Hello,

We supply handling modules to machine builders, who bolt them into their own assembly cells. We need a four-axis SCARA robot with its controller built in, because these cells have no room for a cabinet. We expect to take 1,000 a year. It is a mid-priced product: price matters, but a robot that stops a line costs more.

It must carry 6 kg at 600 mm reach, with 200 mm of vertical stroke. The tool face must come down to within 20 mm of the mounting surface. Top speeds are 375°/s at the shoulder, 600°/s at the elbow, 1,100 mm/s vertically and 2,000°/s in roll. Each axis should get there within 0.3 s under full load, with the load's centre up to 50 mm off the spindle. The shoulder must swing at least 240° in all. We need 0.05 mm repeatability, and 100 N for pressing parts home.

The fixed part may take 200 mm of width and 330 mm of depth, without plugs. Nothing may stand higher than 820 mm. Two people lift it in, so 30 kg at most.

It bolts down with M8 on 150 x 150 mm. Some tables are drilled 135 mm deep instead, with the same front pair. Two 6 mm dowels sit 20 mm behind the front bolts, in line with them. Tools fit ISO 9409-1-40-4-M6. Supply is single-phase 230 V from a 10 A socket. Grippers need two 6 mm air lines, one 4 mm line, and 24 V with three inputs and three outputs, all at the outer arm. Stop button and guard door are two-channel. The load must stay up when power fails, and a fitter must be able to release it by hand.

The robots work indoors in dry halls, IP20.

Your own works will build it, as a small-series machine builder. Tooling must pay back at this volume, and assembly is by hand at benches.

Regards

---

## What 6 kg at 600 mm asks of each joint

I split the reach into 325 mm from shoulder to elbow and 275 mm from elbow to spindle. I allow 9.5 kg for the complete outer arm and 4 kg for the inner one, both estimates.

- Shoulder inertia, with the load's centre 50 mm beyond the spindle: 6 × 0.65² + 9.5 × 0.46² + 0.3 = 4.8 kg m².
- Elbow inertia, likewise: 6 × 0.325² + 0.3 = 0.93 kg m².
- Lifted mass: 6 kg plus about 1 kg of shaft, collar and flange.
- Roll inertia: 6 × 0.05² = 0.015 kg m², doubled for the load's own spread.

| Axis | Needed for top speed in 0.3 s | Rated / peak | Motor speed at top speed |
|---|---|---|---|
| J1 shoulder | 4.8 × 6.5 / 0.3 = 104 N m | 63 / 137 N m | 62.5 × 81 = 5,060 rpm |
| J2 elbow | 0.93 × 10.5 / 0.3 = 33 N m | 33 / 73 N m | 100 × 51 = 5,100 rpm |
| J3 lift | 7 × (9.8 + 3.7) = 94 N; pressing 100 N | 250 / 750 N | 3,300 × 1.5 = 4,950 rpm |
| J4 roll | 0.03 × 35 / 0.3 = 3.5 N m | 4 / 12 N m | 333.3 × 13.71 = 4,570 rpm |

All four motors run to 6,000 rpm. J1 and J2 are 400 W motors limited by their reducers, J3 is 200 W and J4 100 W. Rotor inertia isn't in these sums, nor is the motors' loss of torque above their rated 3,000 rpm.

## Choices that fix the layout

| Question | Taken | Rejected | Why it loses |
|---|---|---|---|
| Place for the boards | Box on a column, reaching over the shoulder | Bay behind the pedestal | The pedestal is 257 mm deep and its sockets stand out 25 mm, so 48 mm is left. Two boards back to back take 21 mm before walls, parts and plugs |
| J1, J2 reduction | Strain wave units, 80:1 and 50:1 | Planetary gearboxes | 3 arcmin of backlash is 0.5 mm at 600 mm reach |
| Lift and roll | One shaft as ball screw and spline | Screw beside a spline shaft | The linking carriage needs 200 mm of travel; the arm is under 180 mm high inside and would have to grow |
| J4 reduction | Two belts in series, 56/14 and 48/14 | One belt | A 14-tooth pinion would need 192 teeth, a 306 mm wheel in a 138 mm arm |
| Cables to the outer arm | Conduit arching over the inner arm | Through the joints | Motor shafts fill the joint centres |

The box has a price: it limits how far the outer arm can fold.

## Shoulder and elbow

The J1 motor hangs under an 11 mm deck plate, and its reducer stands on top, inside the arm's hub. The elbow is the same arrangement turned over, with the motor standing in the outer arm. Each reducer's crossed roller bearing is the joint's only bearing. In a lift at full reach J1's carries 94 N × 0.65 m plus about 49 N m of arm weight, roughly 110 N m. O-rings at motor pilots and reducer faces keep the grease in.

The inner arm is 56 mm deep, with zigzag ribs underneath. The outer arm is an open tub with 4.5 mm walls, closed by a moulded cover.

## A spindle that turns and lifts

The 20 mm shaft has a 20 mm lead. The spline nut sits in the tub's floor, and the screw nut stands in a bridge over both nut pulleys. Turning the spline nut alone would screw the shaft up or down, so J3 follows J4 turn for turn. For the same reason both axes have brakes: 69 N on this lead gives 69 × 0.02 / 2π = 0.22 N m, which could wind the load down past an unbraked J4.

The tool face travels from 204 mm down to 4 mm above the table. Rubber buffers stand 2 mm beyond each end. A dropped load brings 7 × 9.8 × 0.2 = 14 J onto a 15 mm buffer. A retaining ring above the top collar backs up its clamp.

That blow, an estimated 4 to 5 kN, exceeds the tool clamp's friction, and tool and load could come off. So a hardened 5 mm pin goes through the tool hub into the shaft's wall. At 5 kN it bears 5,000 / 19.6 = 255 N/mm² in shear and presses on 2.5 mm of the wall, beyond its chamfer, with 5,000 / (5 × 2.5) = 400 N/mm². The 3.4 mm of wall below its hole shears at 5,000 / (2 × 3.4 × 3) = 245 N/mm². All three are well within hardened steel. To take the flange off, a drift pushes the pin into the hollow shaft.

## Power, heat and cables

At rated load and top speed the motor shafts deliver 412/0.75 + 346/0.75 + 275/0.85 + 140/0.92 = 1,486 W, before the motors' own losses. A bought 1,600 W, 48 V supply, good for 3,200 W for 3 s, stands in the base, and its fan draws outside air through a cast duct. The 2.2 ohm braking resistor takes 54²/2.2 = 1,325 W. It sits on the base's wall in the outgoing air, away from the boards.

The conduit starts 26 mm ahead of the shoulder axis and ends on the elbow axis. Its span therefore changes only from 299 to 343 mm over the shoulder's range. Both end fittings swivel, and the wires and three hoses twist loosely between ties.

## Pieces and how they are made

At 1,000 a year, sand patterns and a few moulds should pay back, and die-casting dies for four large housings should not; neither is costed yet.

| Pieces | Material | Process | What it asks of the shape |
|---|---|---|---|
| Base, box frame, inner arm, outer arm | Aluminium A356 | Sand cast, milled, painted | 1.2° draft, stock on seats |
| Deck plate, nut bridge, countershaft holder | Aluminium 6061-T6 | Milled | Bearing and pilot bores in one set-up |
| Nut pulleys, counter wheel, stop sleeve, conduit flanges | Aluminium 6061-T6 | Turned, then toothed or drilled | Round blanks |
| Arm cover, side covers | PC-ABS V0 | Injection moulded | Draft, thin even walls |
| Nut cover | ABS | Injection moulded | Pulled straight down |
| Motor plates, elbow stop | Steel S235 | Laser cut, tapped | Flat outlines |
| User panel, hub caps, floor and connector plates, cable brackets | Steel DC01 | Laser cut; brackets bent once | Stock thicknesses |
| Tool flange, clamp cap, top collar | Steel C45 | Turned, milled, zinc plated | Clamp halves or a slit |
| Countershaft | Steel C45 | Turned, ground | One diameter above its head |
| Spacers, washers, pillars | Free-cutting steel | Turned; pillars sawn from hexagon bar | Bar sizes |
| Arm bumpers | Urethane rubber | Die cut from sheet | Constant thickness |
| Circuit boards | FR4 | Placed and soldered | Two of 200 x 110 mm |

Motors, reducers, screw spline, belts, smaller pulleys, supply and fittings are bought.

## Building it, and getting back in

1. Build the J1 drive on the deck plate, lower it into the base, and screw on the inner arm.
2. Add the outer arm casting with its J2 drive and spline nut, screwed from below.
3. Lower in the countershaft with all three belts hung round it, then the J4 motor, ball screw and J3 motor. The motors slide 7 mm inward to take their belts.
4. Fit nut cover, tool flange with its pin, panel and arm cover.
5. Set the box over the shoulder. A straight driver reaches its four screws through plugged holes in the roof.
6. Fit boards, supply and connector plate, then close the sides.

The boards are behind six screws a side. The supply comes out through the floor, so the robot must be unbolted for that. All three belts encircle the countershaft, and two of them the spindle as well, so changing those two means lifting out both.

## Check against the brief

The new brake release and the box's buffer called for below aren't in the model that follows yet. It can't go to the works without them.

| Target | Verdict |
|---|---|
| 600 mm reach, 200 mm stroke | Met, 325 + 275 mm and 204 − 4 mm |
| 6 kg; top speeds within 0.3 s | Not shown yet. Peak torques suffice one axis at a time by the sums above, but the motors' curves must confirm them near 5,000 rpm; to be tested with rotor inertia. J1 and J2 starting together at full stretch need longer: the buyer must be asked if that will do, or J1 needs a larger motor and reducer |
| Tool face within 20 mm of the table | Met, 4 mm |
| Shoulder swing 240° | Met, 264° |
| Repeatability 0.05 mm | To be tested |
| 100 N pressing | Met, 250 N rated |
| Fixed part 200 x 330 mm | Met, 174 x 290 mm |
| Height 820 mm | Met, 741 mm at the conduit; even pulled up to a point, 521 + √(276² − 150²) + 23 = 776 mm |
| 30 kg | Estimated 27 kg; to be weighed |
| Bolts, dowels, tool flange | Met: M8 at 150 and 135 mm, 6 H7 holes 20 mm behind the front pair, four M6 on a 40 mm circle |
| 230 V, 10 A | Met, 1,600 / 230 = 7 A, about 7.5 A with the supply's losses; estimated 14 A for 0.2 s, which the slow 10 A fuse carries |
| Air, 24 V and signals at the arm | Met: two 6 mm lines, one 4 mm; 24 V, three inputs and three outputs on one socket |
| Two-channel stop and guard door | Met in layout; no performance level worked out. That must be done before the robot goes to the works, and the circuit tested against it before the first one is delivered |
| Load held, released by hand | Held by brakes on J3 and J4, to be tested. Release missed with the power off: the button needs 24 V and a closed stop circuit. It must free J3's brake alone, from a battery outside that circuit, and a relay must short J3's motor while the power is off, so that the load sinks slowly, at a speed to be tested. Battery, relay and their circuits on the boards have still to be worked out |
| IP20 | To be tested; the widest opening is an 11 mm ring round the shaft |
| Mid price, 1,000 a year | Not costed; price and tooling must be worked out before moulds are ordered |
| Not stopping a line | Open; the life of reducers, belts and twisting cables must be worked out and tested |

Weak spots I must still close:

- The J1 and J2 bumpers catch a jogged or pushed arm only. At full speed J1 holds ½ × 4.8 × 6.5² = 101 J. So the servo stages watch each axis's braking distance to its limit. How surely they do must be worked out with the stop circuit.
- The folded outer arm meets the box at about 147° with the inner arm straight ahead, and sooner where it folds towards the column. The controller keeps it off; unpowered, it can be pushed there. The box needs a buffer for that, not drawn yet.
- J3's peak 750 N at full reach puts about 500 N m on the J1 bearing and 220 N m on J2's. Both units' ratings must be confirmed, or J3's force capped.
- A dropped load lands with an estimated 4 to 5 kN. I haven't followed that through the reducers. Their bearings must be worked out for this blow.

design.py (build123d, millimetres) builds the pieces and their assembly, and ends with product, the parts list, where each made piece names the folder of its shop programs. Its other words: bodies: what moves as one, the first standing still; joins: how the copies of a body hold; joints: a tree, each at 0 in the pose drawn; flexible: thin and springy; stops: copies that meet at the end of a range; couples: gears, screws, belts and cables; cables: drawn only; order: each copy with the way it comes from, and how far; show: about six seconds of the product at work; stands: false if it is held, hung or bolted down; mounted: what a wall, door or bench holds; in_place: wound, tied or threaded where it sits; yearly: how many are made in a year; spec: the ratings, loads, sizes and flows of such a product; drives: what moves each axis; tools: tool points with their payload; unit: two parts of one bought reducer or screw; harnesses: wires and cables with their ends, holds and runs, cut to length. Part 1 of 4:

FILE: design.py
"""Four-axis SCARA, 600 mm reach, 6 kg, with supply, controller and servo drives in its base and box.

Links and their covers are drawn about their own joint axis, pointing along -X, with heights from the table."""
import math
from collections import namedtuple
from functools import cache

from build123d import *


# ---- Axes
INNER, OUTER = 325, 275
J1_POSE, J2_POSE = -20, 46
J1_LIMIT, J2_LIMIT, J4_LIMIT = 132, 150, 360
STROKE, LEAD = 200, 20
J1_OVERTURN, J2_OVERTURN, OVERTRAVEL = 1, 1.5, 2  # from the end of a range to its buffer: degrees at J1 and J2, mm at J3
J1_RATIO, J2_RATIO = 80, 50
DRAFT = math.tan(math.radians(1.2))
PITCH = {3: 0.5, 4: 0.7, 5: 0.8, 6: 1}
CLEAR = {3: 3.4, 4: 4.5, 5: 5.5, 6: 6.6, 8: 9}
LEAD_IN, SINK_R, SINK_UNDER = 0.5, 4.7, 0.22
DOWEL_SEAT, DOWEL_SLIP = 4.98, 5.03  # reamed for 5 m6 dowels: pressed, sliding
THIN, SHEET, PLATE, THICK = 1.52, 1.9, 4.76, 6.35  # stock steel sheet

# ---- Base
BASE_R, BASE_WALL, BASE_BACK, BACK = 84, 6, 173, 193
BAND_Z, DECK_SEAT, DECK_Z, BOX_Z = 183, 202, 213, 276
# height, radius of the nose, half width, x of the scallop's edge
BASE_ROWS = [(4, 63, 63.3, 23), (30, 63.2, 64.8, 23), (52, 63.4, 67, 23), (74, 63.7, 69.8, 21), (96, 64, 72.8, 16), (116, 64.2, 75.6, 9),
             (134, 64.6, 78, -1), (149, 66, 80, -12), (162, 69.5, 81.7, -24), (173, 76, 82.9, -37), (BAND_Z, 83.6, 83.7, -52)]
SCALLOP_FLARE = math.radians(42)
BACK_SLOPE = (161, 199)
FOOT_FRONT, FOOT_HALF, FOOT_H, FOOT_SEAT = -66, 87, 7.5, 1.3
FOOT_BOLTS = [(x, s * 75) for x in (-12, 123, 138) for s in (-1, 1)]  # M8 on 150 x 150, and on 135 x 150
FOOT_DOWELS = [(8, -75), (8, 75)]  # 6 H7
FOOT_SEATS, FOOT_SEAT_Y, FOOT_SEAT_R = [(-22, -2), (112, 149)], 65, 6  # parallel to the sole, for ISO 7092 M8 washers
FOOT_SEAT_COVE = 2.3  # the wall overhangs the seats, so they are milled from the sides
SEAM_X, SEAM = 96, 1
DECK_SCREW_R = 76
DECK_SCREWS = [(DECK_SCREW_R * math.cos(math.radians(a)), DECK_SCREW_R * math.sin(math.radians(a))) for a in range(90, 271, 36)] + [(85, -DECK_SCREW_R), (85, DECK_SCREW_R)]
DECK_DOWELS, DECK_STOP_HOLES = [(77, -61), (77, 61)], [(77, -30), (77, 30)]
DECK_MOUTH = (67, 68)  # radius and rear edge
COLUMN, COLUMN_BLEND = [(150, BASE_R), (109, 38), (98, 0)], 10
COLUMN_SCREWS = [(141, -58), (141, 58), (172, -58), (172, 58)]
COLUMN_DOWELS = [(157, -66), (157, 66)]
COLUMN_WAY = (134, 176, 48)  # cable way: from x, to x, half width
FLOOR_MOUTH, FLOOR_PLATE, FLOOR_SEAT, FLOOR_LEDGE = (47, 150), (58, 162), 4.5, 12
FLOOR_SCREWS = [(-53, 0), (156, 0)] + [(x, s * 53) for x in (20, 110) for s in (-1, 1)]
PORT_X, PORT_Z, PORT_PLATE, PORT_WINDOW = 171.5, 81, (110, 128), (92, 104)  # connector plate
PORT_SCREWS = [(y, s * 58) for y in (-44, 0, 44) for s in (-1, 1)]
FAN_AT, DUCT, DUCT_WALL, DUCT_GAP = (63, 55), (70, 66), 4, 1.5  # from the far wall to the supply's fan
GRILLE_SLOT, GRILLE_PITCH, GRILLE_Y = 6.35, 11, 56
GRILLES = [(6, 60, *FAN_AT), (7, 56, 124, 144)]  # inlet and outlet: slots, their length, x, height
RESISTOR_AT, RESISTOR_SIZE, RESISTOR_SCREWS = (49, 140), (66, 44, 24), [(-22, 0), (22, 0)]  # on the far wall, ahead of the outlet
GAP_PAD, PAD_GAP = 1.25, 1  # thermal pads, free and squeezed

# ---- Box
BOX_TOP, BOX_FRONT, BOX_BULGE, BOX_HALF, BOX_WALL, BOX_FLOOR = 463.5, -72, 13, 80.5, 5, 8
ROOF_START, ROOF_END, BOX_NOSE_R = 14, 414.5, 16
ROOF_R = ((BACK - ROOF_START) ** 2 + (BOX_TOP - ROOF_END) ** 2) / (2 * (BOX_TOP - ROOF_END))
BOX_LIP, BOX_LIP_T = 13, 8
SIDE_T, SIDE_CHAMFER = 3.5, 2.5
SIDE_SCREWS = [(-57, 282.5), (46, 282.5), (184.5, 282.5), (-57, 435), (46, 456), (183, 412.5)]
GROOVE, GROOVE_BEND, GROOVE_W, GROOVE_DEPTH = [(-80, 309), (-3, 309), (148, 385.5), (200, 385.5)], 90, 4, 1.2
SOCKET_X = -26
BOX_AIR = [(-55, 375), (-55, 345), (-55, 315)]
WEB_T, BOARD_Y, BOARD_BOSS = 6, 9, 7.5
BOARD_AT, DRIVE_BOARD, CONTROL_BOARD, BOARD_T, BOARD_CORNER = (45, 352), (200, 110), (200, 110), 1.6, 3
BOARD_SCREWS = [(x, s * 50) for x in (-95, 0, 95) for s in (-1, 1)]
HEAT_PAD = (10, 17, 166, 26)  # under the power stages: x, y on the board, length, width
ACCESS_D = 16  # in the roof, for a straight driver on the column's screws
BUMPER_SPAN, BUMPER_T, BUMPER_SCREWS = (56, 98), 12, [(87, -9), (87, 9)]  # J1's bumper: along the arm's flank

# ---- Inner arm
ARM_Z0, ARM_Z1, SHOULDER_R, ELBOW_R, ARM_HALF, ARM_BLEND = 215, 271, 62, 55.5, 48, 50
FACET, FACET_DEPTH, FACET_SLOPE = [(-390, 253), (-275, 253), (-92, 214)], 4.5, 0.8
ARM_POCKET, ARM_SKIN, ARM_RIB = (-267, -66, 36.5), 8, 6
CAP_D, CAP_CIRCLE, CAP_WELL = 100, 93, 86
STOP_R, STOP_ANGLE, STOP_H, STOP_SUNK = (66, 76), 20, 12.7, 4.2
MARK_D, MARK_LENGTH = 3.175, 6  # zero marks of the axes

# ---- Outer arm
NECK_R, NECK_Z, TUB_Z0, TUB_Z1, TUB_R, TUB_BULGE, TUB_WALL = 58, 272, 281, 339, 63, 3, 4.5
RIM_Z0, RIM_Z1, RIM_R, COVER_R, COVER_WALL = 331, 342, 66, 62, 2.5
COVER_ROOF = [(-350, 352), (-308, 383), (-268, 412), (-239, 431.5), (-216, 443), (-190, 450), (-140, 455), (-85, 459.5), (-27, 462.7), (20, 464), (75, 464.5)]
COVER_CHAMFER = (10, 2)  # at the nose, along the back
COVER_FILLET = 1.5  # where the cover's walls meet, and at the roots of turret and surround
SKIRT_FILLET, NUT_COVER_FILLET = 0.8, 2  # inside; the skirt's clears the tub's broken edge
CHANNEL_X, CHANNEL_R, CHANNEL_DEPTH = (-224, -16), 13, 8
TURRET, TURRET_TOP = [(30.5, 372), (27, 441)], (23.5, 454)
NOSE_RIB = (-281, 14, 50.5, 358)  # centre x, y, radius, height
SURROUND_Z, SURROUND_W, PANEL_Z, PANEL_R, PANEL_HALF = 465.5, 3, 461, 52.5, 48
LAMP_AT, BUTTON_AT, ARM_AIR = (-109, 0), (-38, -36), [(-66, 4), (-68, -20), (-54, -32)]
HAND_AT = (-52, 32)  # socket for the hand, behind the air fittings
NUT_COVER = [(42.5, TUB_Z0), (42.3, 277), (28.5, 262)]  # radius round the shaft, height
NUT_COVER_TAIL, NUT_COVER_NOSE, NUT_COVER_WALL = (34, 8), [(27.5, 262), (23, 251), (22.6, 235)], 2
NUT_COVER_SCREWS = [(-18, -33), (-18, 33), (41, -28), (41, 28)]

# ---- Shaft
SHAFT_D, SHAFT_BORE, SHAFT_Z0, SHAFT_Z1 = 20, 14, 153, 573  # 20 h7
COLLAR_D, COLLAR_H, COLLAR_Z, COLLAR_TURN = 38, 8, 562, -38
FLANGE_D, FLANGE_T, FLANGE_Z, HUB_D, HUB_H, CLAMP_Z = 50, 9, 146, 38, 29, 16  # the rim is the 50 h8 of ISO 9409-1
FLANGE_CIRCLE, FLANGE_TURN = 40, -47
FLANGE_RECESS, FLANGE_PIN = (25, 4), (6, 6)  # ISO 9409-1-40-4-M6, both H7: diameter, depth
CLIP_T, CLIP_GROOVE = 1.2, (19, 1.3)  # DIN 471 for 20

# ---- Conduit
SOCKET_D, SOCKET_T, SOCKET_THREAD, SOCKET_WAY = 82, 9, 40, 34
SOCKET_SCREWS = [(sx * 29, sy * 17) for sx in (-1, 1) for sy in (-1, 1)]
GLAND_AF, GLAND_NUT_H, SLEEVE_D, GLAND_H, CONDUIT_D, CONDUIT_CROWN = 50, 15, 54, 50, 45, 718


def ring(circle, count, first=0):
    return [(circle / 2 * math.cos(math.radians(first + 360 * k / count)), circle / 2 * math.sin(math.radians(first + 360 * k / count))) for k in range(count)]


def shifted(points, dx, dy=0):
    return [(x + dx, y + dy) for x, y in points]


def both_sides(*points):
    return [(x, s * y) for x, y in points for s in (-1, 1)]


# ---- Servo motors with the standard 60 and 40 mm flanges
Motor = namedtuple("Motor", "square flange pilot circle screw shaft reach length socket plugs")
MOTOR_400 = Motor(60, 7.5, 50, 70, 5, 14, 30, 89, 55, ("Mega-Fit 2x2", "Micro-Fit 2x4"))
MOTOR_200 = Motor(60, 7.5, 50, 70, 5, 14, 30, 97, 50, ("Mega-Fit 2x2", "Micro-Fit 2x4"))
MOTOR_100 = Motor(40, 5.5, 30, 46, 4, 8, 25, 100, 42, ("Mini-Fit 2x3", "Micro-Fit 2x3"))
MOTOR_SHOULDER, MOTOR_WALL, SOCKET_APART = 4, 9, 8
# The room in a socket for its plug: across, along the row, depth
PLUGS = {"Mega-Fit 2x2": (13.4, 13.1, 11.5), "Mega-Fit 2x3": (13.4, 18.8, 11.5), "Mini-Fit 2x3": (10, 14.2, 9.5), "Micro-Fit 2x3": (7.4, 10.4, 6.5), "Micro-Fit 2x4": (7.4, 13.4, 6.5), "JST VH 5": (8.9, 20.1, 7.5), "JST PH 2": (4.9, 6.3, 4.5)}
SEAL_DEPTH, SEAL_WIDTH, MOTOR_CORD = 0.78, 1.4, 1  # an O-ring's groove, in cords; the cord round an arm motor's pilot
MOTOR_GLAND = (MOTOR_400.pilot + 2 * SEAL_WIDTH * MOTOR_CORD, SEAL_DEPTH * MOTOR_CORD)

# ---- Hat-type strain wave units with crossed roller bearings, sizes 25 and 20
Gear = namedtuple("Gear", "d ring circle screw out_d length out_circle wave cord seal out_seal")
GEAR_25 = Gear(110, 22, 102, 4, 85, 34, 77, 61, 1.5, 88, 67)
GEAR_20 = Gear(90, 18, 84, 3, 70, 29, 62, 49, 1, 76, 54)
GEAR_PILOT, GREASE_ROOM = 5, 3
J1_SEAT, J2_SEAT = DECK_SEAT + MOTOR_WALL, 279
J1_OUT, J2_OUT = J1_SEAT + GEAR_25.length, J2_SEAT - GEAR_20.length
J1_WELL, J2_WELL = J1_OUT + 11, J2_OUT - 10
HUB_END, WASHER = 31.2, (18, 2.5, 13.5, 0.5)  # end of a hub above the motor's face; end washer and its spigot
STOP_SCREWS = both_sides((69.5, 14.5))
STOP_HEADS, STOP_THREAD = ARM_Z1 - 13.5, 8

# ---- Ball screw spline 20 x 20, both nuts in support bearings
NUT_RING, NUT_FLANGE, NUT_FLANGE_T, NUT_CIRCLE, NUT_SLEEVE, NUT_TAIL = 48, 64, 6, 56, 39.5, 35
SPLINE_LENGTH, SPLINE_CIRCLE, SPLINE_FACE, SPLINE_SEAT, SPLINE_BOSS = 59, 30, 297, 280, (66, 293)
SCREW_LENGTH, SCREW_CIRCLE, SCREW_FACE, BRIDGE_T = 45, 31, 337, 12
BRIDGE_Z = TUB_Z1 + BRIDGE_T
BRIDGE_PLAN, BRIDGE_SCREWS, BRIDGE_DOWELS = (57.5, 35, 8), both_sides((-38, 33), (22, 50)), both_sides((10, 51))
BUFFER, DROP_BUFFER, BALL_TRACKS, BALL_D = (34, 22, 3), (34, 22, 15), ring(21, 2), 2.8
LIFT_UP = SPLINE_FACE - SPLINE_LENGTH - BUFFER[2] - OVERTRAVEL - FLANGE_Z - HUB_H
LIFT_DOWN = LIFT_UP - STROKE
SLEEVE_Z = BRIDGE_Z + NUT_FLANGE_T
SLEEVE_H, SLEEVE_FOOT = COLLAR_Z + LIFT_DOWN - OVERTRAVEL - DROP_BUFFER[2] - SLEEVE_Z, 4

# ---- HTD 5M belt drives
BELT_PITCH, BELT_BACK, TOOTH_R, TOOTH_TIP_R, TOOTH_DEPTH, TOOTH_FLARE = 5, 1.2, 1.6, 0.48, 2.16, math.radians(10)
MODULE = BELT_PITCH / math.pi
Belt = namedtuple("Belt", "length width wheel pinion z")
J3_BELT, J4_BELT, J4_MOTOR_BELT = Belt(425, 9, 36, 24, 326), Belt(330, 15, 48, 14, 308.5), Belt(410, 9, 56, 14, 293.5)


def tip_r(teeth):
    return teeth * MODULE / 2 - 0.57


def centres(belt):
    """Distance between the shafts that a stock belt gives."""
    free = belt.length - (belt.wheel + belt.pinion) * BELT_PITCH / 2
    return round((free + math.sqrt(free ** 2 - 2 * ((belt.wheel - belt.pinion) * MODULE) ** 2)) / 4, 1)


J3_X, COUNTER_X = -OUTER + centres(J3_BELT), -OUTER + centres(J4_BELT)
J4_X, J4_DECK = COUNTER_X + centres(J4_MOTOR_BELT), 309
J3_SLOTS, J4_SLOTS, HOLDER_SLOTS = both_sides((-22, 52), (16, 52)), both_sides((-15, 27), (10, 27)), both_sides((0, 56))
TENSION, SLACK = 2, 7  # a motor slides out to tension its belt, and in until the belt passes its pulley's flange
J3_PLATE, J4_PLATE, HOLDER_BAR = (62, 120), (48, 66), (30, 122, 8)
BEARING = (10, 22, 6)  # 6900
WHEEL_Z, WHEEL_T, WHEEL_HOLES, COUNTER_HEAD = 288, 11, (50, 6, 18), (15, 2)
HOLDER_Z0, HOLDER_Z1, HOLDER_D, HOLDER_LIP, HOLDER_KEEPS = 319, TUB_Z1 + HOLDER_BAR[2], 28, (19, 2), both_sides((0, 15.7))
COUNTER_KEY = (3, 25, 2)  # width, length, from the head
PILLARS, PILLAR_Z, PILLAR_AF, PILLAR_STUD = both_sides((-83, 39), (40, 23.5)), 296, 9.525, 8
PILLAR_H = PANEL_Z - SHEET - PILLAR_Z
STRIKER, ELBOW_BUMPER_R = (90, 4, 273), (59, 95)  # reach, half angle, underside
ELBOW_BUMPER_ANGLE = 180 - J2_LIMIT - J2_OVERTURN - STOP_ANGLE

# ---- Fittings
BRACKET = (12, 35, 46, 22, 16)  # leg from the axis, foot's end, foot's width, leg's length and width
TIE_MOUNT, COLUMN_TIES, FLOOR_TIE = (19, 4.6), [(28, 238), (-28, 238), (50, 222)], (30, -58)  # on the back wall of the column, on the floor of the box
ROOF_PAD, AIR_PAD = BOX_TOP - 9, BACK - 6
SUPPLY, SUPPLY_AT, SUPPLY_STEP = (164, 60, 100), (54, 7), (24, 40)
SUPPLY_SOCKETS = {"JST VH 5": ((SUPPLY[0] - SUPPLY_STEP[0]) / 2, 0, SUPPLY[2] - SUPPLY_STEP[1]), "Mega-Fit 2x3": (40, -14, SUPPLY[2])}  # mains, 48 V
SUPPLY_SCREWS = both_sides((-65, 20), (65, 20))
LAN_AT, INLET_AT, EARTH_AT = (-31, -37), (20, 30), (-14, 8)  # on the connector plate
INLET_CUT, INLET_EARS = (28, 32), [(-18, 0), (18, 0)]  # IEC 60320 C14
DSub = namedtuple("DSub", "rows pitch ears at")  # IEC 60807-3, mounted from behind
SAFETY_SUB, PENDANT_SUB, IO_SUB = SUBS = DSub((5, 4), (2.77, 2.84), 25, (20, -1)), DSub((5, 5, 5), (2.29, 1.98), 25, (20, -21)), DSub((8, 7), (2.77, 2.84), 33.3, (20, -41))
VENTS = [(x, 36) for x in range(-38, -9, 7)]
VENT = (22, 3)
CLAMP_SCREW_X, CLAMP_SEAT, NOTCH_X, SLIT = 14.3, 7, 10.3, 1
SHAFT_FLAT = (1, 10, 20)  # depth, from and to above the shaft's end
FLAT_SCREW = [(0, SHAFT_Z0 - FLANGE_Z + sum(SHAFT_FLAT[1:]) / 2)]
TOOL_PIN = (12, 5.2, 6)  # hardened, 5 m6: its length, its hole in the shaft, height above the shaft's end
TOOL_PIN_AT = [(0, SHAFT_Z0 - FLANGE_Z + TOOL_PIN[2])]
BOX_EARTH = (156, 296)  # on the web

# ---- Servo stages along the drive board, and the nets on the boards' sockets from pin 1 on
STAGES = [-41 + 38 * k for k in range(4)]
SUPPLY_PLUG, SWITCH_PLUG, BUS_PLUG, MOTOR_PLUG, MEGA_PITCH = (83, -21), (83, 24), (-95, 22), (2.85, 34), 5.7  # pin 1 of the Mega-Fit sockets
LAN_JACK, LAN_PEGS = (56, -43), [(6.35, -1.27), (6.35, 10.16)]  # RJ45
MOTOR_PINS, ENCODER_PINS = ["U", "V", "W", "PE"], ["+5V", "D+", "D-", "GND", "VBAT", "PE"]  # an encoder's last pin takes the drain wire of its cable's screen
LINK_PINS = ["+48V_LOGIC", "CANH", "CANL", "GND", "VBAT", "ENABLE"]
PANEL_PINS = ["BRAKE+", "BRAKE-"] * 2 + ["+24V_ARM", "LAMP-", "+24V_ARM", "RELEASE"]
RESISTOR_PINS, THERMAL_PINS = ["DUMP", "VBUS"], ["SAFE_A", "BUS_ON"]
SAFETY_PINS = ["+24V_STOP", "STOP_A", "AUTO_A", "COIL_A", "GND", "STOP_B", "AUTO_B", "COIL_B"]  # in pairs: stop button A, guard door A, stop button B, guard door B
# In each channel the pendant's stop button and key switch lead STOP to AUTO or to MANUAL, and its three-position enabling switch MANUAL to COIL
PENDANT_PINS = [f"{net}_{channel}" for channel in "AB" for net in ("STOP", "AUTO", "MANUAL", "COIL")] + ["+24V_PENDANT", "PENDANT_D+", "PENDANT_D-", "GND"]
IO_PINS = ["+24V_IO", *(f"IN{k}" for k in range(1, 7)), *(f"OUT{k}" for k in range(1, 5)), "IO_RETURN"]
HAND_PINS = ["+24V_IO", *(f"HAND_{way}{k}" for way in ("IN", "OUT") for k in range(1, 4)), "IO_RETURN"]


def axis_nets(axis, pins):
    return [f"{axis}_{pin}" if pin in ("U", "V", "W", "D+", "D-") else pin for pin in pins]


def bus_pins(rail):
    return [rail] * 3 + ["GND"] * 3


# ======== Features that many pieces share

ADD, CUT, KEEP = Mode.ADD, Mode.SUBTRACT, Mode.INTERSECT
CENTRE = [(0, 0)]


def level(z):
    return Plane.XY.offset(z)


def slab(sketch, z0, z1, mode=ADD, taper=0):
    """A plan outline, extruded from height z0 to z1."""
    for face in sketch.faces():
        face = face if face.normal_at().Z * (z1 - z0) > 0 else -face
        extrude(Pos(0, 0, z0) * face, amount=abs(z1 - z0), taper=taper, mode=mode)


def block(x0, x1, y0, y1, z0, z1, mode=ADD):
    with Locations(((x0 + x1) / 2, (y0 + y1) / 2, (z0 + z1) / 2)):
        Box(abs(x1 - x0), abs(y1 - y0), abs(z1 - z0), mode=mode)


def turned(profile, at=CENTRE, mode=ADD, plane=Plane.XY):
    """A profile of (radius, height), revolved about the plane's normal at each point."""
    solid = Solid.revolve(Face(Wire.make_polygon([(r, 0, z) for r, z in profile])), 360, Axis.Z)
    add([plane.location * Pos(x, y) * solid for x, y in at], mode=mode)


def rod(d, z0, z1, at=CENTRE, mode=ADD, plane=Plane.XY):
    turned([(0, z0), (d / 2, z0), (d / 2, z1), (0, z1)], at, mode, plane)


def boss(d, root, top, at, mode=ADD, plane=Plane.XY, slope=1.5 * DRAFT):
    """A drafted boss, d across at its top."""
    turned([(0, root), (d / 2 + abs(top - root) * slope, root), (d / 2, top), (0, top)], at, mode, plane)


def drilled(d, z0, z1, at=CENTRE, plane=Plane.XY):
    rod(d, z0, z1, at, CUT, plane)


def seat(d, mouth, floor, at=CENTRE):
    """A bore with a lead-in at its mouth."""
    way = math.copysign(LEAD_IN, floor - mouth)
    turned([(0, mouth), (d / 2 + LEAD_IN, mouth), (d / 2, mouth + way), (d / 2, floor), (0, floor)], at, CUT)


def countersunk(top, at):
    """For an M4 ISO 10642 screw, through from z = 0."""
    turned([(0, 0), (CLEAR[4] / 2, 0), (CLEAR[4] / 2, top - SINK_R + CLEAR[4] / 2), (SINK_R, top), (0, top)], at, CUT)


def tapped(m, mouth, end, at, plane=Plane.XY):
    """A blind thread; its core hole goes three pitches deeper."""
    core, deep = (m - PITCH[m]) / 2, end + math.copysign(3 * PITCH[m], end - mouth)
    turned([(0, mouth), (m / 2, mouth), (m / 2, end), (core, end), (core, deep), (0, deep)], at, CUT, plane)


def doweled(mouth, at):
    drilled(DOWEL_SEAT, mouth - 9, mouth, at)
    drilled(4.8, mouth - 10, mouth, at)


def oblong(x0, x1, y0, y1, r):
    with BuildSketch() as plan:
        with Locations(((x0 + x1) / 2, (y0 + y1) / 2)):
            RectangleRounded(abs(x1 - x0), abs(y1 - y0), r)
    return plan.sketch


def rounded(points, r):
    with BuildSketch() as plan:
        with BuildLine():
            Polyline(points, close=True)
        make_face()
        if r:
            fillet(plan.vertices(), r)
    return plan.sketch


def sector(r0, r1, angle, corner):
    """Part of a ring, this angle to each side of +X."""
    rise = 100 * math.tan(math.radians(angle))
    with BuildSketch() as plan:
        Circle(r1)
        Circle(r0, mode=CUT)
        Polygon((0, 0), (100, -rise), (100, rise), align=None, mode=KEEP)
        fillet(plan.vertices(), corner)
    return plan.sketch


def plug_room(plug, x, y, mouth, way):
    a, b, deep = PLUGS[plug]
    block(x - a / 2, x + a / 2, y - b / 2, y + b / 2, mouth, mouth + way * deep, CUT)


def d_plan(r, back, corner=0):
    """Round in front, square behind."""
    with BuildSketch() as plan:
        with BuildLine():
            ThreePointArc((0, r), (-r, 0), (0, -r))
            Polyline((0, -r), (back, -r), (back, r), (0, r))
        make_face()
        if corner:
            fillet(plan.vertices().group_by(Axis.X)[-1], corner)
    return plan.sketch


def creases(part):
    """The edges at which two faces meet at an angle."""
    normals = {}
    for face in part.faces():
        for edge in face.edges():
            normals.setdefault(edge, []).append(face.normal_at(edge @ 0.5))
    return ShapeList(edge for edge, sides in normals.items() if sides[0].get_angle(sides[-1]) > 10)


def ruled(sections):
    return Solid.make_loft([s.faces()[0].outer_wire() for s in sections], ruled=True)


def across(y):
    """The upright plane at y; its own x and y are the product's x and z."""
    return Plane.XZ.offset(-y)


def hull_plan(big, span, small):
    """Two circles, span apart along X, and their tangents."""
    s = (big - small) / span
    c = math.sqrt(1 - s * s)
    with BuildSketch() as plan:
        with BuildLine():
            nose = ThreePointArc((big * s, big * c), (-big, 0), (big * s, -big * c))
            tail = ThreePointArc((span + small * s, -small * c), (span + small, 0), (span + small * s, small * c))
            Line(nose @ 1, tail @ 0)
            Line(tail @ 1, nose @ 0)
        make_face()
    return plan.sketch


# ======== Outer shapes

def base_section(z, nose, half, edge):
    """The pedestal at one height: a round nose that sweeps out to the scallop's edge, then the flanks."""
    flank = lambda x: math.sqrt(half ** 2 - min(x, 0) ** 2)
    end, reach = math.atan2(flank(edge), -edge), math.hypot(edge, flank(edge))
    front = []
    for k in range(-14, 15):
        a = end * (0.3 * k / 14 + 0.7 * math.sin(math.pi * k / 28))
        r = nose + (reach - nose) * max(0, 1 - (end - abs(a)) / SCALLOP_FLARE) ** 5
        front.append((-r * math.cos(a), r * math.sin(a), z))
    stations = [edge + (40 - edge) * k / 8 for k in range(9)]
    flanks = [Edge.make_spline([(x, s * flank(x), z) for x in stations], parameters=list(range(9))) for s in (-1, 1)]
    corners = [(40, half, z), (BACK + 10, half, z), (BACK + 10, -half, z), (40, -half, z)]
    return Wire([Edge.make_spline(front, parameters=list(range(29))), *flanks, *(Edge.make_line(a, b) for a, b in zip(corners, corners[1:]))])


def behind_base(wall=0):
    """All that lies behind the base's back, which has draft both ways from the middle."""
    low, high = BACK_SLOPE
    with BuildSketch() as side:
        Polygon((BASE_BACK - wall, -20), (260, -20), (260, 300), (BACK - wall, 300), (BACK - wall, high + wall / 4), (BASE_BACK - wall, low + wall / 4), align=None)
        fillet(side.vertices().filter_by_position(Axis.Y, 100, 250), 25)
    return ruled([across(y) * Pos((BASE_R - abs(y)) * DRAFT, 0) * side.sketch for y in (-100, 0, 100)])


def column_plan(wall=0):
    (x0, y0), (x1, y1), (nose, _) = COLUMN
    corner, cheek = (x0 + wall / 2, y0 - wall), (x1 + wall * 0.8, y1 - wall * 0.6)
    with BuildSketch() as plan:
        with BuildLine():
            ThreePointArc(cheek, (nose + wall, 0), (cheek[0], -cheek[1]))
            Polyline((cheek[0], -cheek[1]), (corner[0], -corner[1]), (BACK + 10, -corner[1]), (BACK + 10, corner[1]), corner, cheek)
        make_face()
        fillet(plan.vertices().filter_by_position(Axis.X, x1 - 1, x1 + 10), 40)
        fillet(plan.vertices().filter_by_position(Axis.X, x0 - 1, x0 + 10), COLUMN_BLEND - wall)
    return plan.sketch


def foot_plan():
    half = [(FOOT_FRONT + 75 * DRAFT, 75), (FOOT_FRONT + 8, FOOT_HALF), (BASE_BACK - 20, FOOT_HALF), (BASE_BACK + 5, FOOT_HALF - 14)]
    return rounded([(FOOT_FRONT, 0), *[(x, -y) for x, y in half], *half[::-1]], 6)


@cache
def base_skin():
    crown = FOOT_H + FOOT_HALF * DRAFT
    with BuildPart() as head:
        slab(d_plan(BASE_R + 10, BACK + 20), BAND_Z, DECK_Z)
        slab(column_plan(-0.05), DECK_Z, BOX_Z)
        fillet([e for e in head.edges().filter_by_position(Axis.Z, DECK_Z, DECK_Z) if 90 < e.center().X < COLUMN[0][0] and abs(e.center().Y) < BASE_R], 4)
        slab(d_plan(BASE_R, BACK + 8), BAND_Z, BOX_Z, KEEP)
    gable = lambda top: Plane.YZ * rounded([(-100, 0), (100, 0), (100, top - 100 * DRAFT), (0, top), (-100, top - 100 * DRAFT)], 0)
    with BuildPart() as skin:
        slab(foot_plan(), 0, crown + 1)
        extrude(gable(crown), amount=200, both=True, mode=KEEP)
        add(Solid.make_loft([base_section(*row) for row in BASE_ROWS]))
        add(head.part)
        add(behind_base(), mode=CUT)
    return skin.part


def box_profile(inset=0, bulge=0, floor=BOX_Z):
    """The box from the side: round nose, flat top, a roof that falls to the back."""
    front, back, top = BOX_FRONT - bulge + inset, BACK - inset, BOX_TOP - inset
    roof_r = ROOF_R - inset
    eave = top - roof_r + math.sqrt(roof_r ** 2 - (back - ROOF_START) ** 2)
    with BuildSketch() as side:
        with BuildLine():
            Polyline((ROOF_START, top), (front, top), (front, floor), (back, floor), (back, eave))
            TangentArc((ROOF_START, top), (back, eave), tangent=(1, 0))
        make_face()
        fillet(side.vertices().sort_by_distance((front, top, 0))[0], max(BOX_NOSE_R - inset, 5))
        fillet(side.vertices().sort_by_distance((back, eave, 0))[0], max(8 - inset, 4))
    return side.sketch


def box_body(half, inset=0, floor=BOX_Z, floor_draft=0):
    """The profile carried across the box, its front bowed, with draft from the middle."""
    wires = [(across(y) * box_profile(inset - (BOX_HALF - y) * DRAFT, (BOX_BULGE - BOX_HALF * DRAFT) * (1 - (y / BOX_HALF) ** 2), floor - (half - y) * floor_draft)).faces()[0].outer_wire() for y in (0, half / 2, half)]
    far = Solid.make_loft(wires)
    return far.fuse(far.mirror(Plane.XZ))


def arm_plan(inset=0, waist=0):
    """The inner arm from above: two hubs and a beam, blended."""
    with BuildSketch() as plan:
        Circle(SHOULDER_R - inset, mode=ADD)
        with Locations((-INNER, 0)):
            Circle(ELBOW_R - inset)
        with Locations((-INNER / 2, 0)):
            Rectangle(INNER, 2 * (ARM_HALF - inset - waist))
        fillet([v for v in plan.vertices() if abs(v.Y) > 1], ARM_BLEND + inset)
    return plan.sketch


@cache
def arm_skin(stock=0):
    low, high = ARM_Z0, ARM_Z1
    drafted = lambda inset, waist: ruled([level(z) * arm_plan(inset + (high - z) * DRAFT, waist) for z in (low - stock, high + stock)])
    (x0, z0), (x1, z1), (x2, z2) = FACET
    with BuildSketch(Plane.XZ) as under_crease:
        Polygon((x0, z0), (x0, z2 - 10), (x2 + 10 * (x2 - x1) / (z1 - z2), z2 - 10), (x1, z1), align=None)
        fillet(under_crease.vertices().sort_by_distance((x1, z1, 0))[0], 80)
    flank = [(70, 0), (ARM_HALF, 0), (ARM_HALF - 8, 8 * FACET_SLOPE)]
    with BuildPart() as facet:
        add(ruled([Pos(0, y, -drop) * under_crease.sketch for y, drop in flank + [(-y, drop) for y, drop in flank[::-1]]]))
        block(x0, -INNER, -70, 70, z2 - 10, z0)
        add(drafted(0.6, FACET_DEPTH - 0.6), mode=CUT)
    with BuildPart() as skin:
        add(drafted(0, 0))
        add(facet.part, mode=CUT)
    return skin.part


FLANK_CENTRE = ((OUTER / 2) ** 2 - TUB_BULGE ** 2) / (2 * TUB_BULGE)
FLANK_ANGLE = math.atan2(OUTER / 2, FLANK_CENTRE)


def flank_y(x, r):
    """Half the outer arm's width at x, where its ends have radius r."""
    return math.sqrt((FLANK_CENTRE + TUB_BULGE + r) ** 2 - (x + OUTER / 2) ** 2) - FLANK_CENTRE


def tub_point(arc, t, r):
    """The point at t (0 to 1) on one of the four arcs round the outer arm: back, far flank, nose, near flank."""
    cx, cy = [(0, 0), (-OUTER / 2, -FLANK_CENTRE), (-OUTER, 0), (-OUTER / 2, FLANK_CENTRE)][arc]
    radius, half = (FLANK_CENTRE + TUB_BULGE + r, FLANK_ANGLE) if arc % 2 else (r, math.pi / 2 - FLANK_ANGLE)
    a = arc * math.pi / 2 + (2 * t - 1) * half
    return cx + radius * math.cos(a), cy + radius * math.sin(a)


def tub_plan(r):
    with BuildSketch() as plan:
        with BuildLine():
            for arc in range(4):
                ThreePointArc(*[tub_point(arc, t, r) for t in (0, 0.5, 1)])
        make_face()
    return plan.sketch


def striker_plan():
    """The lug under the outer arm that carries the elbow bumper; it widens outward, as a dovetail"""
    return Rot(0, 0, 180) * sector(NECK_R - 8, *STRIKER[:2], 3)


@cache
def tub_skin(stock=0):
    with BuildPart() as skin:
        add(ruled([level(z) * tub_plan(TUB_R - (TUB_Z1 - z) * DRAFT) for z in (TUB_Z0, TUB_Z1 + stock)]))
        fillet(skin.edges().group_by(Axis.Z)[0], 2)
        boss(2 * NECK_R - 3 * stock * DRAFT, TUB_Z0, NECK_Z - stock, CENTRE)
        boss(NUT_FLANGE, TUB_Z0 + 1, SPLINE_SEAT - stock, SHAFT_AT)
        slab(striker_plan(), STRIKER[2], TUB_Z0 + 1, taper=-1.5)
    return skin.part


@cache
def roof_line(wall=0):
    line = Edge.make_spline([(x, z, 0) for x, z in COVER_ROOF])
    return Edge.make_spline([line @ (k / 30) + (line % (k / 30)).cross(Vector(0, 0, wall)) for k in range(31)]) if wall else line


@cache
def roof_points(wall):
    return [roof_line(wall) @ (k / 200) for k in range(201)]


def roof_z(x, wall):
    a, b = next((a, b) for a, b in zip(roof_points(wall), roof_points(wall)[1:]) if b.X >= x)
    return a.Y + (b.Y - a.Y) * (x - a.X) / (b.X - a.X)


def hood(wall, foot):
    """The cover's drafted wall under its roof, with a chamfer that widens toward the nose."""
    def corners(arc, t):
        x = tub_point(arc, t, COVER_R)[0]
        nose = 0.5 - 0.5 * math.tanh((x + 185) / 25)
        wide = COVER_CHAMFER[1] + (COVER_CHAMFER[0] - COVER_CHAMFER[1]) * nose
        r = COVER_R - wall - (roof_z(x, 0) - RIM_Z1) * DRAFT
        edge = roof_z(tub_point(arc, t, r)[0], wall) - 0.6 * wide
        top = roof_z(tub_point(arc, t, r - wide)[0], wall)
        steps = [(COVER_R - wall + (RIM_Z1 - foot) * DRAFT, foot), (r, edge), (r - 2 * wide, 2 * top - edge), (40, 490)]
        return [(*tub_point(arc, t, radius), z) for radius, z in steps]
    grid = [[corners(arc, k / 20) for k in range(21)] for arc in range(4)]
    wires = [Wire([Edge.make_spline([p[step] for p in arc], parameters=list(range(21))) for arc in grid]) for step in range(4)]
    roof = roof_line(wall)
    a, b = roof @ 0, roof @ 1
    side = Face(Wire([roof, *Wire.make_polygon([b, (b.X, 300), (a.X, 300), a], close=False).edges()]))
    return Solid.make_loft(wires, ruled=True) & Solid.extrude(across(-80) * side, (0, 160, 0))


def panel_plan(grow=0):
    """The user panel: round about the conduit, with a tongue for the lamp."""
    r, cheek, tongue = PANEL_R + grow, 45 + grow, 15 + grow
    shoulder, tip = -92 - grow, LAMP_AT[0] - 11 - grow
    start = (math.sqrt(r ** 2 - (PANEL_HALF + grow) ** 2), PANEL_HALF + grow)
    half = [start, (shoulder, cheek), (shoulder, tongue + 3), (tip, tongue - 3)]
    with BuildSketch() as plan:
        with BuildLine():
            Polyline(*half, *[(x, -y) for x, y in half[::-1]])
            ThreePointArc((start[0], -start[1]), (r, 0), start)
        make_face()
        fillet([v for v in plan.vertices() if v.X > 0], 30 + grow)
        fillet([v for v in plan.vertices() if v.X < -50 and not (v.X > tip + 1 and abs(v.Y) < 30)], 6 + grow)
        fillet([v for v in plan.vertices() if abs(v.X - shoulder) < 0.01 and abs(v.Y) < 30], 8 - grow)
    return plan.sketch


def channels():
    return [(x, s * (flank_y(x, COVER_R) + CHANNEL_R - CHANNEL_DEPTH)) for x in CHANNEL_X for s in (-1, 1)]


COVER_SCREWS = [(x, s * (flank_y(x, COVER_R) - 3.5)) for x in CHANNEL_X for s in (-1, 1)]
SHAFT_AT = [(-OUTER, 0)]


@cache
def cover_skin():
    (r0, z0), (r1, z1), (r2, z2) = *TURRET, TURRET_TOP
    x, y, r, z = NOSE_RIB
    with BuildPart() as skin:
        add(hood(0, RIM_Z1 - 1))
        boss(2 * CHANNEL_R, 470, RIM_Z1 - 2, channels(), CUT, slope=DRAFT / 2)
        add(ruled([level(RIM_Z0) * tub_plan(RIM_R + 0.2), level(RIM_Z1 - 0.8) * tub_plan(RIM_R), level(RIM_Z1) * tub_plan(RIM_R - 1)]))
        turned([(0, z0), (r0, z0), (r1, z1 - 1), (r1 - 1, z1), (r2 + 0.2, z1), (r2, z2), (0, z2)], SHAFT_AT)
        fillet([*skin.edges(Select.NEW), skin.edges().filter_by_position(Axis.Z, z1, z1).sort_by(SortBy.RADIUS)[0]], COVER_FILLET)
        add(ruled([level(450) * panel_plan(0.8 + SURROUND_W), level(SURROUND_Z - 0.8) * panel_plan(0.5 + SURROUND_W), level(SURROUND_Z) * panel_plan(SURROUND_W - 0.3)]))
        fillet(skin.edges(Select.NEW), COVER_FILLET)
        for side in (-1, 1):
            turned([(r - 6, z - 3), (r, z - 2), (r, z + 2), (r - 6, z + 3)], [(x, side * y)])
    return skin.part


@cache
def cover_room():
    (r0, z0), (r1, z1), (r2, z2) = *TURRET, TURRET_TOP
    w = COVER_WALL
    with BuildPart() as skirt:
        add(ruled([level(RIM_Z0) * tub_plan(TUB_R + 1.1), level(TUB_Z1) * tub_plan(TUB_R + 0.9)]))
        fillet(skirt.edges().group_by(Axis.Z)[-1], SKIRT_FILLET)
    with BuildPart() as turret:
        turned([(0, z0 - 5), (r0 - w, z0 - 5), (r1 - w, z1 - w), (r2 - w + 0.3, z1 - w), (r2 - w, z2), (0, z2)], SHAFT_AT)
        fillet(turret.edges().filter_by(GeomType.CIRCLE).sort_by(SortBy.RADIUS)[-2], COVER_FILLET)
    with BuildPart() as room:
        add(hood(w, TUB_Z1 - 1))
        boss(2 * (CHANNEL_R + w), 470, TUB_Z1 - 2, channels(), CUT, slope=DRAFT / 2)
        fillet([e for e in creases(room.part) if e.center().Z > TUB_Z1], COVER_FILLET)
        add([skirt.part, turret.part])
        add(ruled([level(445) * panel_plan(0.9), level(SURROUND_Z) * panel_plan(0.5)]))
        rod(CLEAR[3], TUB_Z1, RIM_Z1, COVER_SCREWS)
    return room.part


def nut_cover_plan(r):
    return hull_plan(r, NUT_COVER_TAIL[0], r - NUT_COVER_TAIL[1])


def nut_cover_body(wall=0):
    (r0, z0), (r1, z1), (r2, z2) = NUT_COVER
    (r3, z3), (r4, z4), (r5, z5) = NUT_COVER_NOSE
    with BuildPart() as body:
        add(ruled([level(z0) * nut_cover_plan(r0 - wall), level(z1 + 0.4 * wall) * nut_cover_plan(r1 - wall), level(z2 + wall) * nut_cover_plan(r2 - 0.4 * wall)]))
        if wall:
            fillet([e for e in creases(body.part) if e.center().Z < z0 - 1], NUT_COVER_FILLET)
        turned([(0, z3 + wall), (r3 - 0.6 * wall, z3 + wall), (r4 - wall, z4 + 0.2 * wall), (r5 - wall, z5 + wall), (0, z5 + wall)])
    return body.part


# ======== Castings: each as it is poured (with stock where it is machined), then as finished

PORT_PLANE = Plane((PORT_X, 0, PORT_Z), x_dir=(0, 1, 0), z_dir=(1, 0, 0))
BACK_PLANE = Plane.YZ.offset(BACK)


def duct():
    """A cast collar through which the supply's fan draws outside air only"""
    mouth = SUPPLY_AT[1] + SUPPLY[1] / 2 + DUCT_GAP
    ring_at = lambda y, grow: across(y) * Pos(*FAN_AT) * centred([side + 2 * grow for side in DUCT], 6 + grow)
    with BuildPart() as collar:
        add(ruled([ring_at(mouth, DUCT_WALL), ring_at(BASE_R, DUCT_WALL + (BASE_R - mouth) * DRAFT)]))
        add(ruled([ring_at(mouth, 0), ring_at(BASE_R, (mouth - BASE_R) * DRAFT)]), mode=CUT)
    return collar.part


def grille_slots():
    """x, height and length of each slot in the far wall; the air leaves past the J1 motor and the braking resistor"""
    return [(x + GRILLE_PITCH * (k - (count - 1) / 2), z, length) for count, length, x, z in GRILLES for k in range(count)]


def resistor_seat():
    """The flat inside of the leaning far wall, looking into the base, and the wall's thickness there"""
    (z0, _, y0, _), (z1, _, y1, _), (x, z) = BASE_ROWS[5], BASE_ROWS[8], RESISTOR_AT
    lean = math.atan2(y1 - y0, z1 - z0)
    return Plane((x, y0 - BASE_WALL + (z - z0) * math.tan(lean), z), x_dir=(1, 0, 0), z_dir=(0, -math.cos(lean), math.sin(lean))), BASE_WALL * math.cos(lean)


RESISTOR_SEAT, RESISTOR_WALL = resistor_seat()


@cache
def base_room(past=5):
    """The hollow of the base, running past its four mouths"""
    w = BASE_WALL
    rows = [(z, min(nose, 72) - w, half - w, edge + w) for z, nose, half, edge in BASE_ROWS[:-1]] + [(184, 70, BASE_R - w - 0.5, -38), (DECK_SEAT - 10, 70, BASE_R - w - 0.5, -38)]
    x0, x1, half = COLUMN_WAY
    with BuildPart() as room:
        add(Solid.make_loft([base_section(*row) for row in rows]))
        block(-100, 220, -100, 100, 0, FLOOR_LEDGE, CUT)
        slab(oblong(SEAM_X + w, BACK + 20, w + 2 - BASE_R, BASE_R - w - 2, 6), BAND_Z, DECK_Z - w - 1)
        slab(column_plan(w + 0.1), BAND_Z + 4, BOX_Z - 12)
        add(behind_base(w), mode=CUT)
        block(PORT_X - w, BACK, -PORT_PLATE[0] / 2, PORT_PLATE[0] / 2, 0, PORT_Z + PORT_PLATE[1] / 2, CUT)
        drilled(14, BAND_Z - 1, DECK_SEAT, [(x, y) for x, y in DECK_SCREWS if x > -1])
        add(duct(), mode=CUT)
        slab(d_plan(*DECK_MOUTH, 10), BAND_Z, DECK_SEAT + past)
        slab(d_plan(*FLOOR_MOUTH, 8), -past, FLOOR_LEDGE + 1)
        slab(oblong(x0, x1, -half, half, 10), BOX_Z - 13, BOX_Z + past)
        extrude(PORT_PLANE.offset(-12) * oblong(-PORT_WINDOW[0] / 2, PORT_WINDOW[0] / 2, -PORT_WINDOW[1] / 2, PORT_WINDOW[1] / 2, 6), amount=15 + past)
    return room.part


def centred(size, r):
    return oblong(-size[0] / 2, size[0] / 2, -size[1] / 2, size[1] / 2, r)


def port_recess():
    return centred([side + 1 for side in PORT_PLATE], 7)


def floor_recess():
    return d_plan(FLOOR_PLATE[0] + 0.5, FLOOR_PLATE[1] + 0.5, 8.5)

def make_base():
    with BuildSketch(across(GRILLE_Y)) as grilles:
        for x, z, length in grille_slots():
            with Locations((x, z)):
                SlotOverall(length, GRILLE_SLOT, rotation=90)
    with BuildPart() as bolt_seats:
        for x0, x1 in FOOT_SEATS:
            for side in (-1, 1):
                slab(oblong(x0, x1, side * FOOT_SEAT_Y, side * (FOOT_HALF + 12), FOOT_SEAT_R), FOOT_H - FOOT_SEAT, FOOT_H + 2)
        fillet(bolt_seats.edges().group_by(Axis.Z)[0], FOOT_SEAT_COVE)
    with BuildPart() as base:
        add(base_skin())
        add(base_room(), mode=CUT)
        add(bolt_seats.part, mode=CUT)
        block(-100, SEAM_X, -100, 100, DECK_SEAT, BOX_Z, CUT)
        slab(floor_recess(), 0, FLOOR_SEAT, CUT)
        extrude(PORT_PLANE * port_recess(), amount=6, mode=CUT)
        extrude(grilles.sketch, amount=GRILLE_Y - BASE_R, mode=CUT)
        drilled(CLEAR[4], -RESISTOR_WALL - 1, 1, RESISTOR_SCREWS, RESISTOR_SEAT)
        drilled(CLEAR[8], 0, FOOT_H + 2, FOOT_BOLTS)
        drilled(6, 0, FOOT_H + 2, FOOT_DOWELS)
        drilled(4, FLOOR_SEAT, FLOOR_LEDGE, FLOOR_SCREWS)
        drilled(4, -8, 0, PORT_SCREWS, PORT_PLANE)
        tapped(6, DECK_SEAT, DECK_SEAT - 13, DECK_SCREWS)
        drilled(6, BOX_Z - 12, BOX_Z, COLUMN_SCREWS)
        doweled(DECK_SEAT, DECK_DOWELS)
        drilled(DOWEL_SEAT, BOX_Z - 12, BOX_Z, COLUMN_DOWELS)
    return base.part


def on_board(points, side):
    """Points of the board on that side of the web (1: drives, -1: controller), as x and z."""
    return [(BOARD_AT[0] - side * u, BOARD_AT[1] + v) for u, v in points]


PAD_Y = BOARD_Y - PAD_GAP
BOX_WAYS = [(142, 176, s * 12, s * 48) for s in (-1, 1)]  # cable ways in the floor


def roof_plane(x, y):
    """On the falling roof, where a hole square to it lies plumb over x, y."""
    r = ROOF_R + (BOX_HALF - abs(y)) * DRAFT
    a = math.asin((x - ROOF_START) / (r - BOX_WALL / 2))
    return Plane((ROOF_START + r * math.sin(a), y, BOX_TOP - ROOF_R + r * math.cos(a)), z_dir=(math.sin(a), math.copysign(DRAFT, y), math.cos(a)))


ACCESS = [roof_plane(*at) for at in COLUMN_SCREWS]


def box_mouth(grow=0):
    x, z = SIDE_SCREWS[3]
    with BuildSketch() as mouth:
        add(box_profile(BOX_LIP - grow, floor=BOX_Z + BOX_LIP - grow))
        with Locations((x - 10, z)):
            SlotCenterToCenter(20, 14 - 2 * grow, mode=CUT)
    return mouth.sketch


@cache
def box_room(stock=0, past=5):
    """The two bays of the box, either side of the web that carries and cools the boards"""
    u, v, long, wide = HEAT_PAD
    with BuildSketch(Plane.XZ) as web_outline:
        add(box_profile(-10, BOX_BULGE, BOX_Z))
        add([oblong(-72, 18, 414, 470, 10), oblong(152, 182, 305, 385, 10)], mode=CUT)
    with BuildPart() as web:
        extrude(web_outline.sketch, amount=WEB_T / 2, both=True)
        extrude(Plane.XZ * Pos(*on_board([(u, v)], 1)[0]) * centred((long, wide), 4), amount=-PAD_Y - stock)
        for side in (-1, 1):
            boss(BOARD_BOSS, 0, -side * (BOARD_Y + stock), on_board(BOARD_SCREWS, side), plane=Plane.XZ)
    with BuildPart() as room:
        add(box_body(BOX_HALF - BOX_LIP_T, BOX_WALL, BOX_Z + BOX_FLOOR))
        block(SOCKET_X - 40, SOCKET_X + 40, -28, 28, ROOF_PAD, 480, CUT)  # ends short of the nose, where it would leave a lump
        block(AIR_PAD, 200, -80, -42, BOX_AIR[-1][1] - 14, BOX_AIR[0][1] + 14, CUT)
        add(web.part, mode=CUT)
        for side in (-1, 1):
            drilled(9, side * BOX_HALF, side * (BOX_HALF - 17), SIDE_SCREWS, Plane.XZ)
            extrude(across(side * (BOX_HALF - BOX_LIP_T)) * box_mouth(), amount=BOX_LIP_T + stock + 1, dir=(0, side, 0))
        for way in BOX_WAYS:
            slab(oblong(*way, 9), BOX_Z - past, BOX_Z + BOX_FLOOR)
    return room.part


def make_box_frame():
    with BuildPart() as box:
        add(box_body(BOX_HALF))
        add(box_room(), mode=CUT)
        drilled(SOCKET_D + 0.5, BOX_TOP, BOX_TOP + 5, [(SOCKET_X, 0)])
        drilled(SOCKET_WAY + 2, ROOF_PAD, BOX_TOP, [(SOCKET_X, 0)])
        drilled(CLEAR[4], ROOF_PAD, BOX_TOP, shifted(SOCKET_SCREWS[:2], SOCKET_X))
        drilled(4, ROOF_PAD, BOX_TOP, shifted(SOCKET_SCREWS[2:], SOCKET_X))
        drilled(19, 0, 3, BOX_AIR, BACK_PLANE)
        drilled(12.2, AIR_PAD - BACK, 0, BOX_AIR, BACK_PLANE)
        drilled(CLEAR[6], BOX_Z, BOX_Z + BOX_FLOOR, COLUMN_SCREWS)
        drilled(DOWEL_SLIP, BOX_Z, BOX_Z + BOX_FLOOR, COLUMN_DOWELS)
        drilled(4, BOX_Z, BOX_Z + BOX_FLOOR, BUMPER_SCREWS)
        for plane in ACCESS:
            drilled(ACCESS_D, -BOX_WALL - 0.5, 1, plane=plane)
        drilled(4, -WEB_T, WEB_T, [BOX_EARTH], Plane.XZ)
        drilled(3, -BOARD_Y, BOARD_Y, on_board(BOARD_SCREWS, 1), Plane.XZ)
        for side in (-1, 1):
            tapped(4, side * BOX_HALF, side * (BOX_HALF - 10.5), SIDE_SCREWS, Plane.XZ)
    return box.part


ELBOW_AT, J1_MARK, J2_MARK = [(-INNER, 0)], [(0, SHOULDER_R - 0.5)], [(TUB_R - 0.7, 0)]
CAP_SCREWS = ring(CAP_CIRCLE, 4, 45)


def gear_screws(gear):
    return ring(gear.circle, 12, 15)


def output_screws(gear):
    return ring(gear.out_circle, 16)


def arm_pockets():
    """Cells between the zigzag ribs under the beam"""
    x0, x1, half = ARM_POCKET
    knees = [(x0 + 22 + (x1 - x0 - 44) * k / 3, half * (-1) ** k) for k in range(4)]
    with BuildSketch() as cells:
        with Locations(((x0 + x1) / 2, 0)):
            Rectangle(x1 - x0, 2 * half)
        for (ax, ay), (bx, by) in zip(knees, knees[1:]):
            with Locations(((ax + bx) / 2, 0)):
                Rectangle(130, ARM_RIB - 2, rotation=math.degrees(math.atan2(by - ay, bx - ax)), mode=CUT)
        fillet(cells.vertices(), 6)
    return cells.sketch


def arm_recesses():
    """Diameter, mouth, floor and place of each round recess in the inner arm's hubs"""
    return [(GEAR_25.d + 3, ARM_Z0, J1_OUT - GEAR_PILOT, CENTRE), (GEAR_25.out_d, ARM_Z0, J1_OUT, CENTRE), (CAP_WELL, ARM_Z1, J1_WELL, CENTRE),
            (GEAR_20.d + 3, ARM_Z1, J2_OUT + GEAR_PILOT, ELBOW_AT), (GEAR_20.out_d, ARM_Z1, J2_OUT, ELBOW_AT), (CAP_WELL, ARM_Z0, J2_WELL, ELBOW_AT)]


@cache
def arm_blank(stock=0):
    with BuildPart() as cells:
        slab(arm_pockets(), ARM_Z0 - 4, ARM_Z1 - ARM_SKIN - 1, taper=1.5)
        fillet(cells.edges().group_by(Axis.Z)[-1], 3)
        boss(2 * STOP_R[1] + 4, ARM_Z1, STOP_HEADS - 2, ELBOW_AT, CUT, slope=1)  # backs the elbow stop
    with BuildPart() as arm:
        add(arm_skin(stock))
        add(cells.part, mode=CUT)
    return arm.part


def stop_plan(grow=0):
    return sector(STOP_R[0] - grow, STOP_R[1] + grow, STOP_ANGLE + math.degrees(grow / STOP_R[0]), 2.2 + grow)


def make_inner_arm():
    with BuildPart() as arm:
        add(arm_blank())
        for d, mouth, floor, at in arm_recesses():
            drilled(d, mouth, floor, at)
        seat(GEAR_25.out_d, J1_OUT - GEAR_PILOT, J1_OUT)
        seat(GEAR_20.out_d, J2_OUT + GEAR_PILOT, J2_OUT, ELBOW_AT)
        drilled(GEAR_25.wave + 1, J1_OUT, J1_OUT + GREASE_ROOM)
        drilled(GEAR_20.wave + 1, J2_OUT, J2_OUT - GREASE_ROOM, ELBOW_AT)
        drilled(CLEAR[4], J1_OUT, J1_WELL, output_screws(GEAR_25))
        drilled(CLEAR[3], J2_OUT, J2_WELL, shifted(output_screws(GEAR_20), -INNER))
        tapped(3, ARM_Z1, ARM_Z1 - 8, CAP_SCREWS)
        tapped(3, ARM_Z0, ARM_Z0 + 8, shifted(CAP_SCREWS, -INNER))
        drilled(MARK_D, ARM_Z0, ARM_Z0 + MARK_LENGTH, J1_MARK)
        slab(Pos(-INNER, 0) * stop_plan(0.3), ARM_Z1 - STOP_SUNK, ARM_Z1, CUT)
        drilled(CLEAR[5], STOP_HEADS, ARM_Z1, shifted(STOP_SCREWS, -INNER))
        drilled(11, STOP_HEADS - 3, STOP_HEADS, shifted(STOP_SCREWS, -INNER))
    return arm.part


J2_MOTOR_Z = J2_SEAT + MOTOR_WALL
TUB_FLOOR = TUB_Z0 + TUB_WALL
DECK_HOLES = shifted(BRIDGE_SCREWS, -OUTER) + shifted(HOLDER_SLOTS, COUNTER_X) + shifted(J3_SLOTS, J3_X)


def motor_screws(motor):
    return ring(motor.circle, 4, 45)


def motor_seat(mouth, end):
    """The bore for an arm motor's pilot, with the gland of the O-ring that keeps the grease in."""
    drilled(MOTOR_400.pilot, mouth, end)
    drilled(MOTOR_GLAND[0], mouth, mouth + math.copysign(MOTOR_GLAND[1], end - mouth))


def wall_ribs():
    """Plans of the ribs on the tub's wall that carry bridge, holder, motor plate and cover"""
    ribs = [oblong(x - 6, x + 6, math.copysign(abs(y) - 5, y), math.copysign(80, y), 5.5) for x, y in DECK_HOLES[4:]]
    ribs += [oblong(x - 5, x + 5, math.copysign(abs(y) - 5, y), math.copysign(80, y), 4.5) for x, y in COVER_SCREWS]
    for (x, y), (back, _), (pin, _) in zip(BRIDGE_SCREWS, BRIDGE_SCREWS[2:], BRIDGE_DOWELS):
        ribs.append(Pos(-OUTER, 0) * Rot(0, 0, math.degrees(math.atan2(y, x))) * oblong(44, 80, -6, 6, 5.5))
        ribs.append(Pos(-OUTER, 0) * oblong(pin - 6, back + 6, math.copysign(44, y), math.copysign(80, y), 5.5))
    return ribs


@cache
def tub_room(stock=0):
    """The inside of the outer arm, with the bosses for its drives"""
    top = TUB_Z1 + stock
    with BuildPart() as room:
        add(ruled([level(z) * tub_plan(TUB_R - TUB_WALL - (TUB_Z1 - z) * 1.3 * DRAFT) for z in (TUB_FLOOR, top)]))
        fillet(room.edges().group_by(Axis.Z)[0], 3)
        for plan in wall_ribs():
            slab(plan, top, TUB_Z0, CUT, taper=-1.5)
        boss(100, TUB_FLOOR - 1, J2_MOTOR_Z - 1, CENTRE, CUT, slope=0.5)
        slab(centred((MOTOR_400.square,) * 2, 4), J2_MOTOR_Z + stock, TUB_FLOOR, CUT, taper=-3)
        boss(SPLINE_BOSS[0], TUB_FLOOR - 1, SPLINE_BOSS[1], SHAFT_AT, CUT)
        boss(11, TUB_FLOOR - 1, J4_DECK + stock, shifted(J4_SLOTS, J4_X), CUT)
        boss(12, TUB_FLOOR - 1, PILLAR_Z + stock, PILLARS, CUT)
    return room.part


def make_outer_arm():
    with BuildPart() as tub:
        add(tub_skin())
        add(tub_room(), mode=CUT)
        seat(GEAR_20.d, NECK_Z, J2_SEAT)
        motor_seat(J2_MOTOR_Z, J2_SEAT)
        seat(NUT_RING, SPLINE_SEAT, SPLINE_BOSS[1], SHAFT_AT)
        drilled(3, J2_SEAT, J2_MOTOR_Z, gear_screws(GEAR_20))
        drilled(5, J2_SEAT, J2_MOTOR_Z, motor_screws(MOTOR_400))
        drilled(4, SPLINE_SEAT, SPLINE_BOSS[1], shifted(ring(NUT_CIRCLE, 6, 30), -OUTER))
        drilled(3, TUB_Z0, TUB_FLOOR, shifted(NUT_COVER_SCREWS, -OUTER))
        tapped(5, TUB_Z1, TUB_Z1 - 13, DECK_HOLES)
        doweled(TUB_Z1, shifted(BRIDGE_DOWELS, -OUTER))
        tapped(3, TUB_Z1, TUB_Z1 - 8.5, COVER_SCREWS)
        tapped(4, J4_DECK, J4_DECK - 12, shifted(J4_SLOTS, J4_X))
        tapped(5, PILLAR_Z, PILLAR_Z - 10, PILLARS)
        drilled(MARK_D, TUB_Z0, TUB_Z0 + MARK_LENGTH, J2_MARK)
    return tub.part


# ======== Mouldings

def make_arm_cover():
    with BuildPart() as cover:
        add(cover_skin())
        add(cover_room(), mode=CUT)
    return cover.part


NUT_COVER_HEADS = TUB_Z0 - 3.5
J4_MARK = ring(2 * NUT_COVER_NOSE[2][0], 1, FLANGE_TURN + 90)[0]  # at J4's zero the flange's set screw stands under this rib; J3's zero is its upper buffer


def nut_cover_skin():
    with BuildPart() as skin:
        add(nut_cover_body())
        boss(2, NUT_COVER_NOSE[1][1] + 4, NUT_COVER_NOSE[2][1] + 1, [J4_MARK], slope=DRAFT)
        boss(6.2, 250, NUT_COVER_HEADS, NUT_COVER_SCREWS, CUT, slope=DRAFT)
    return skin.part
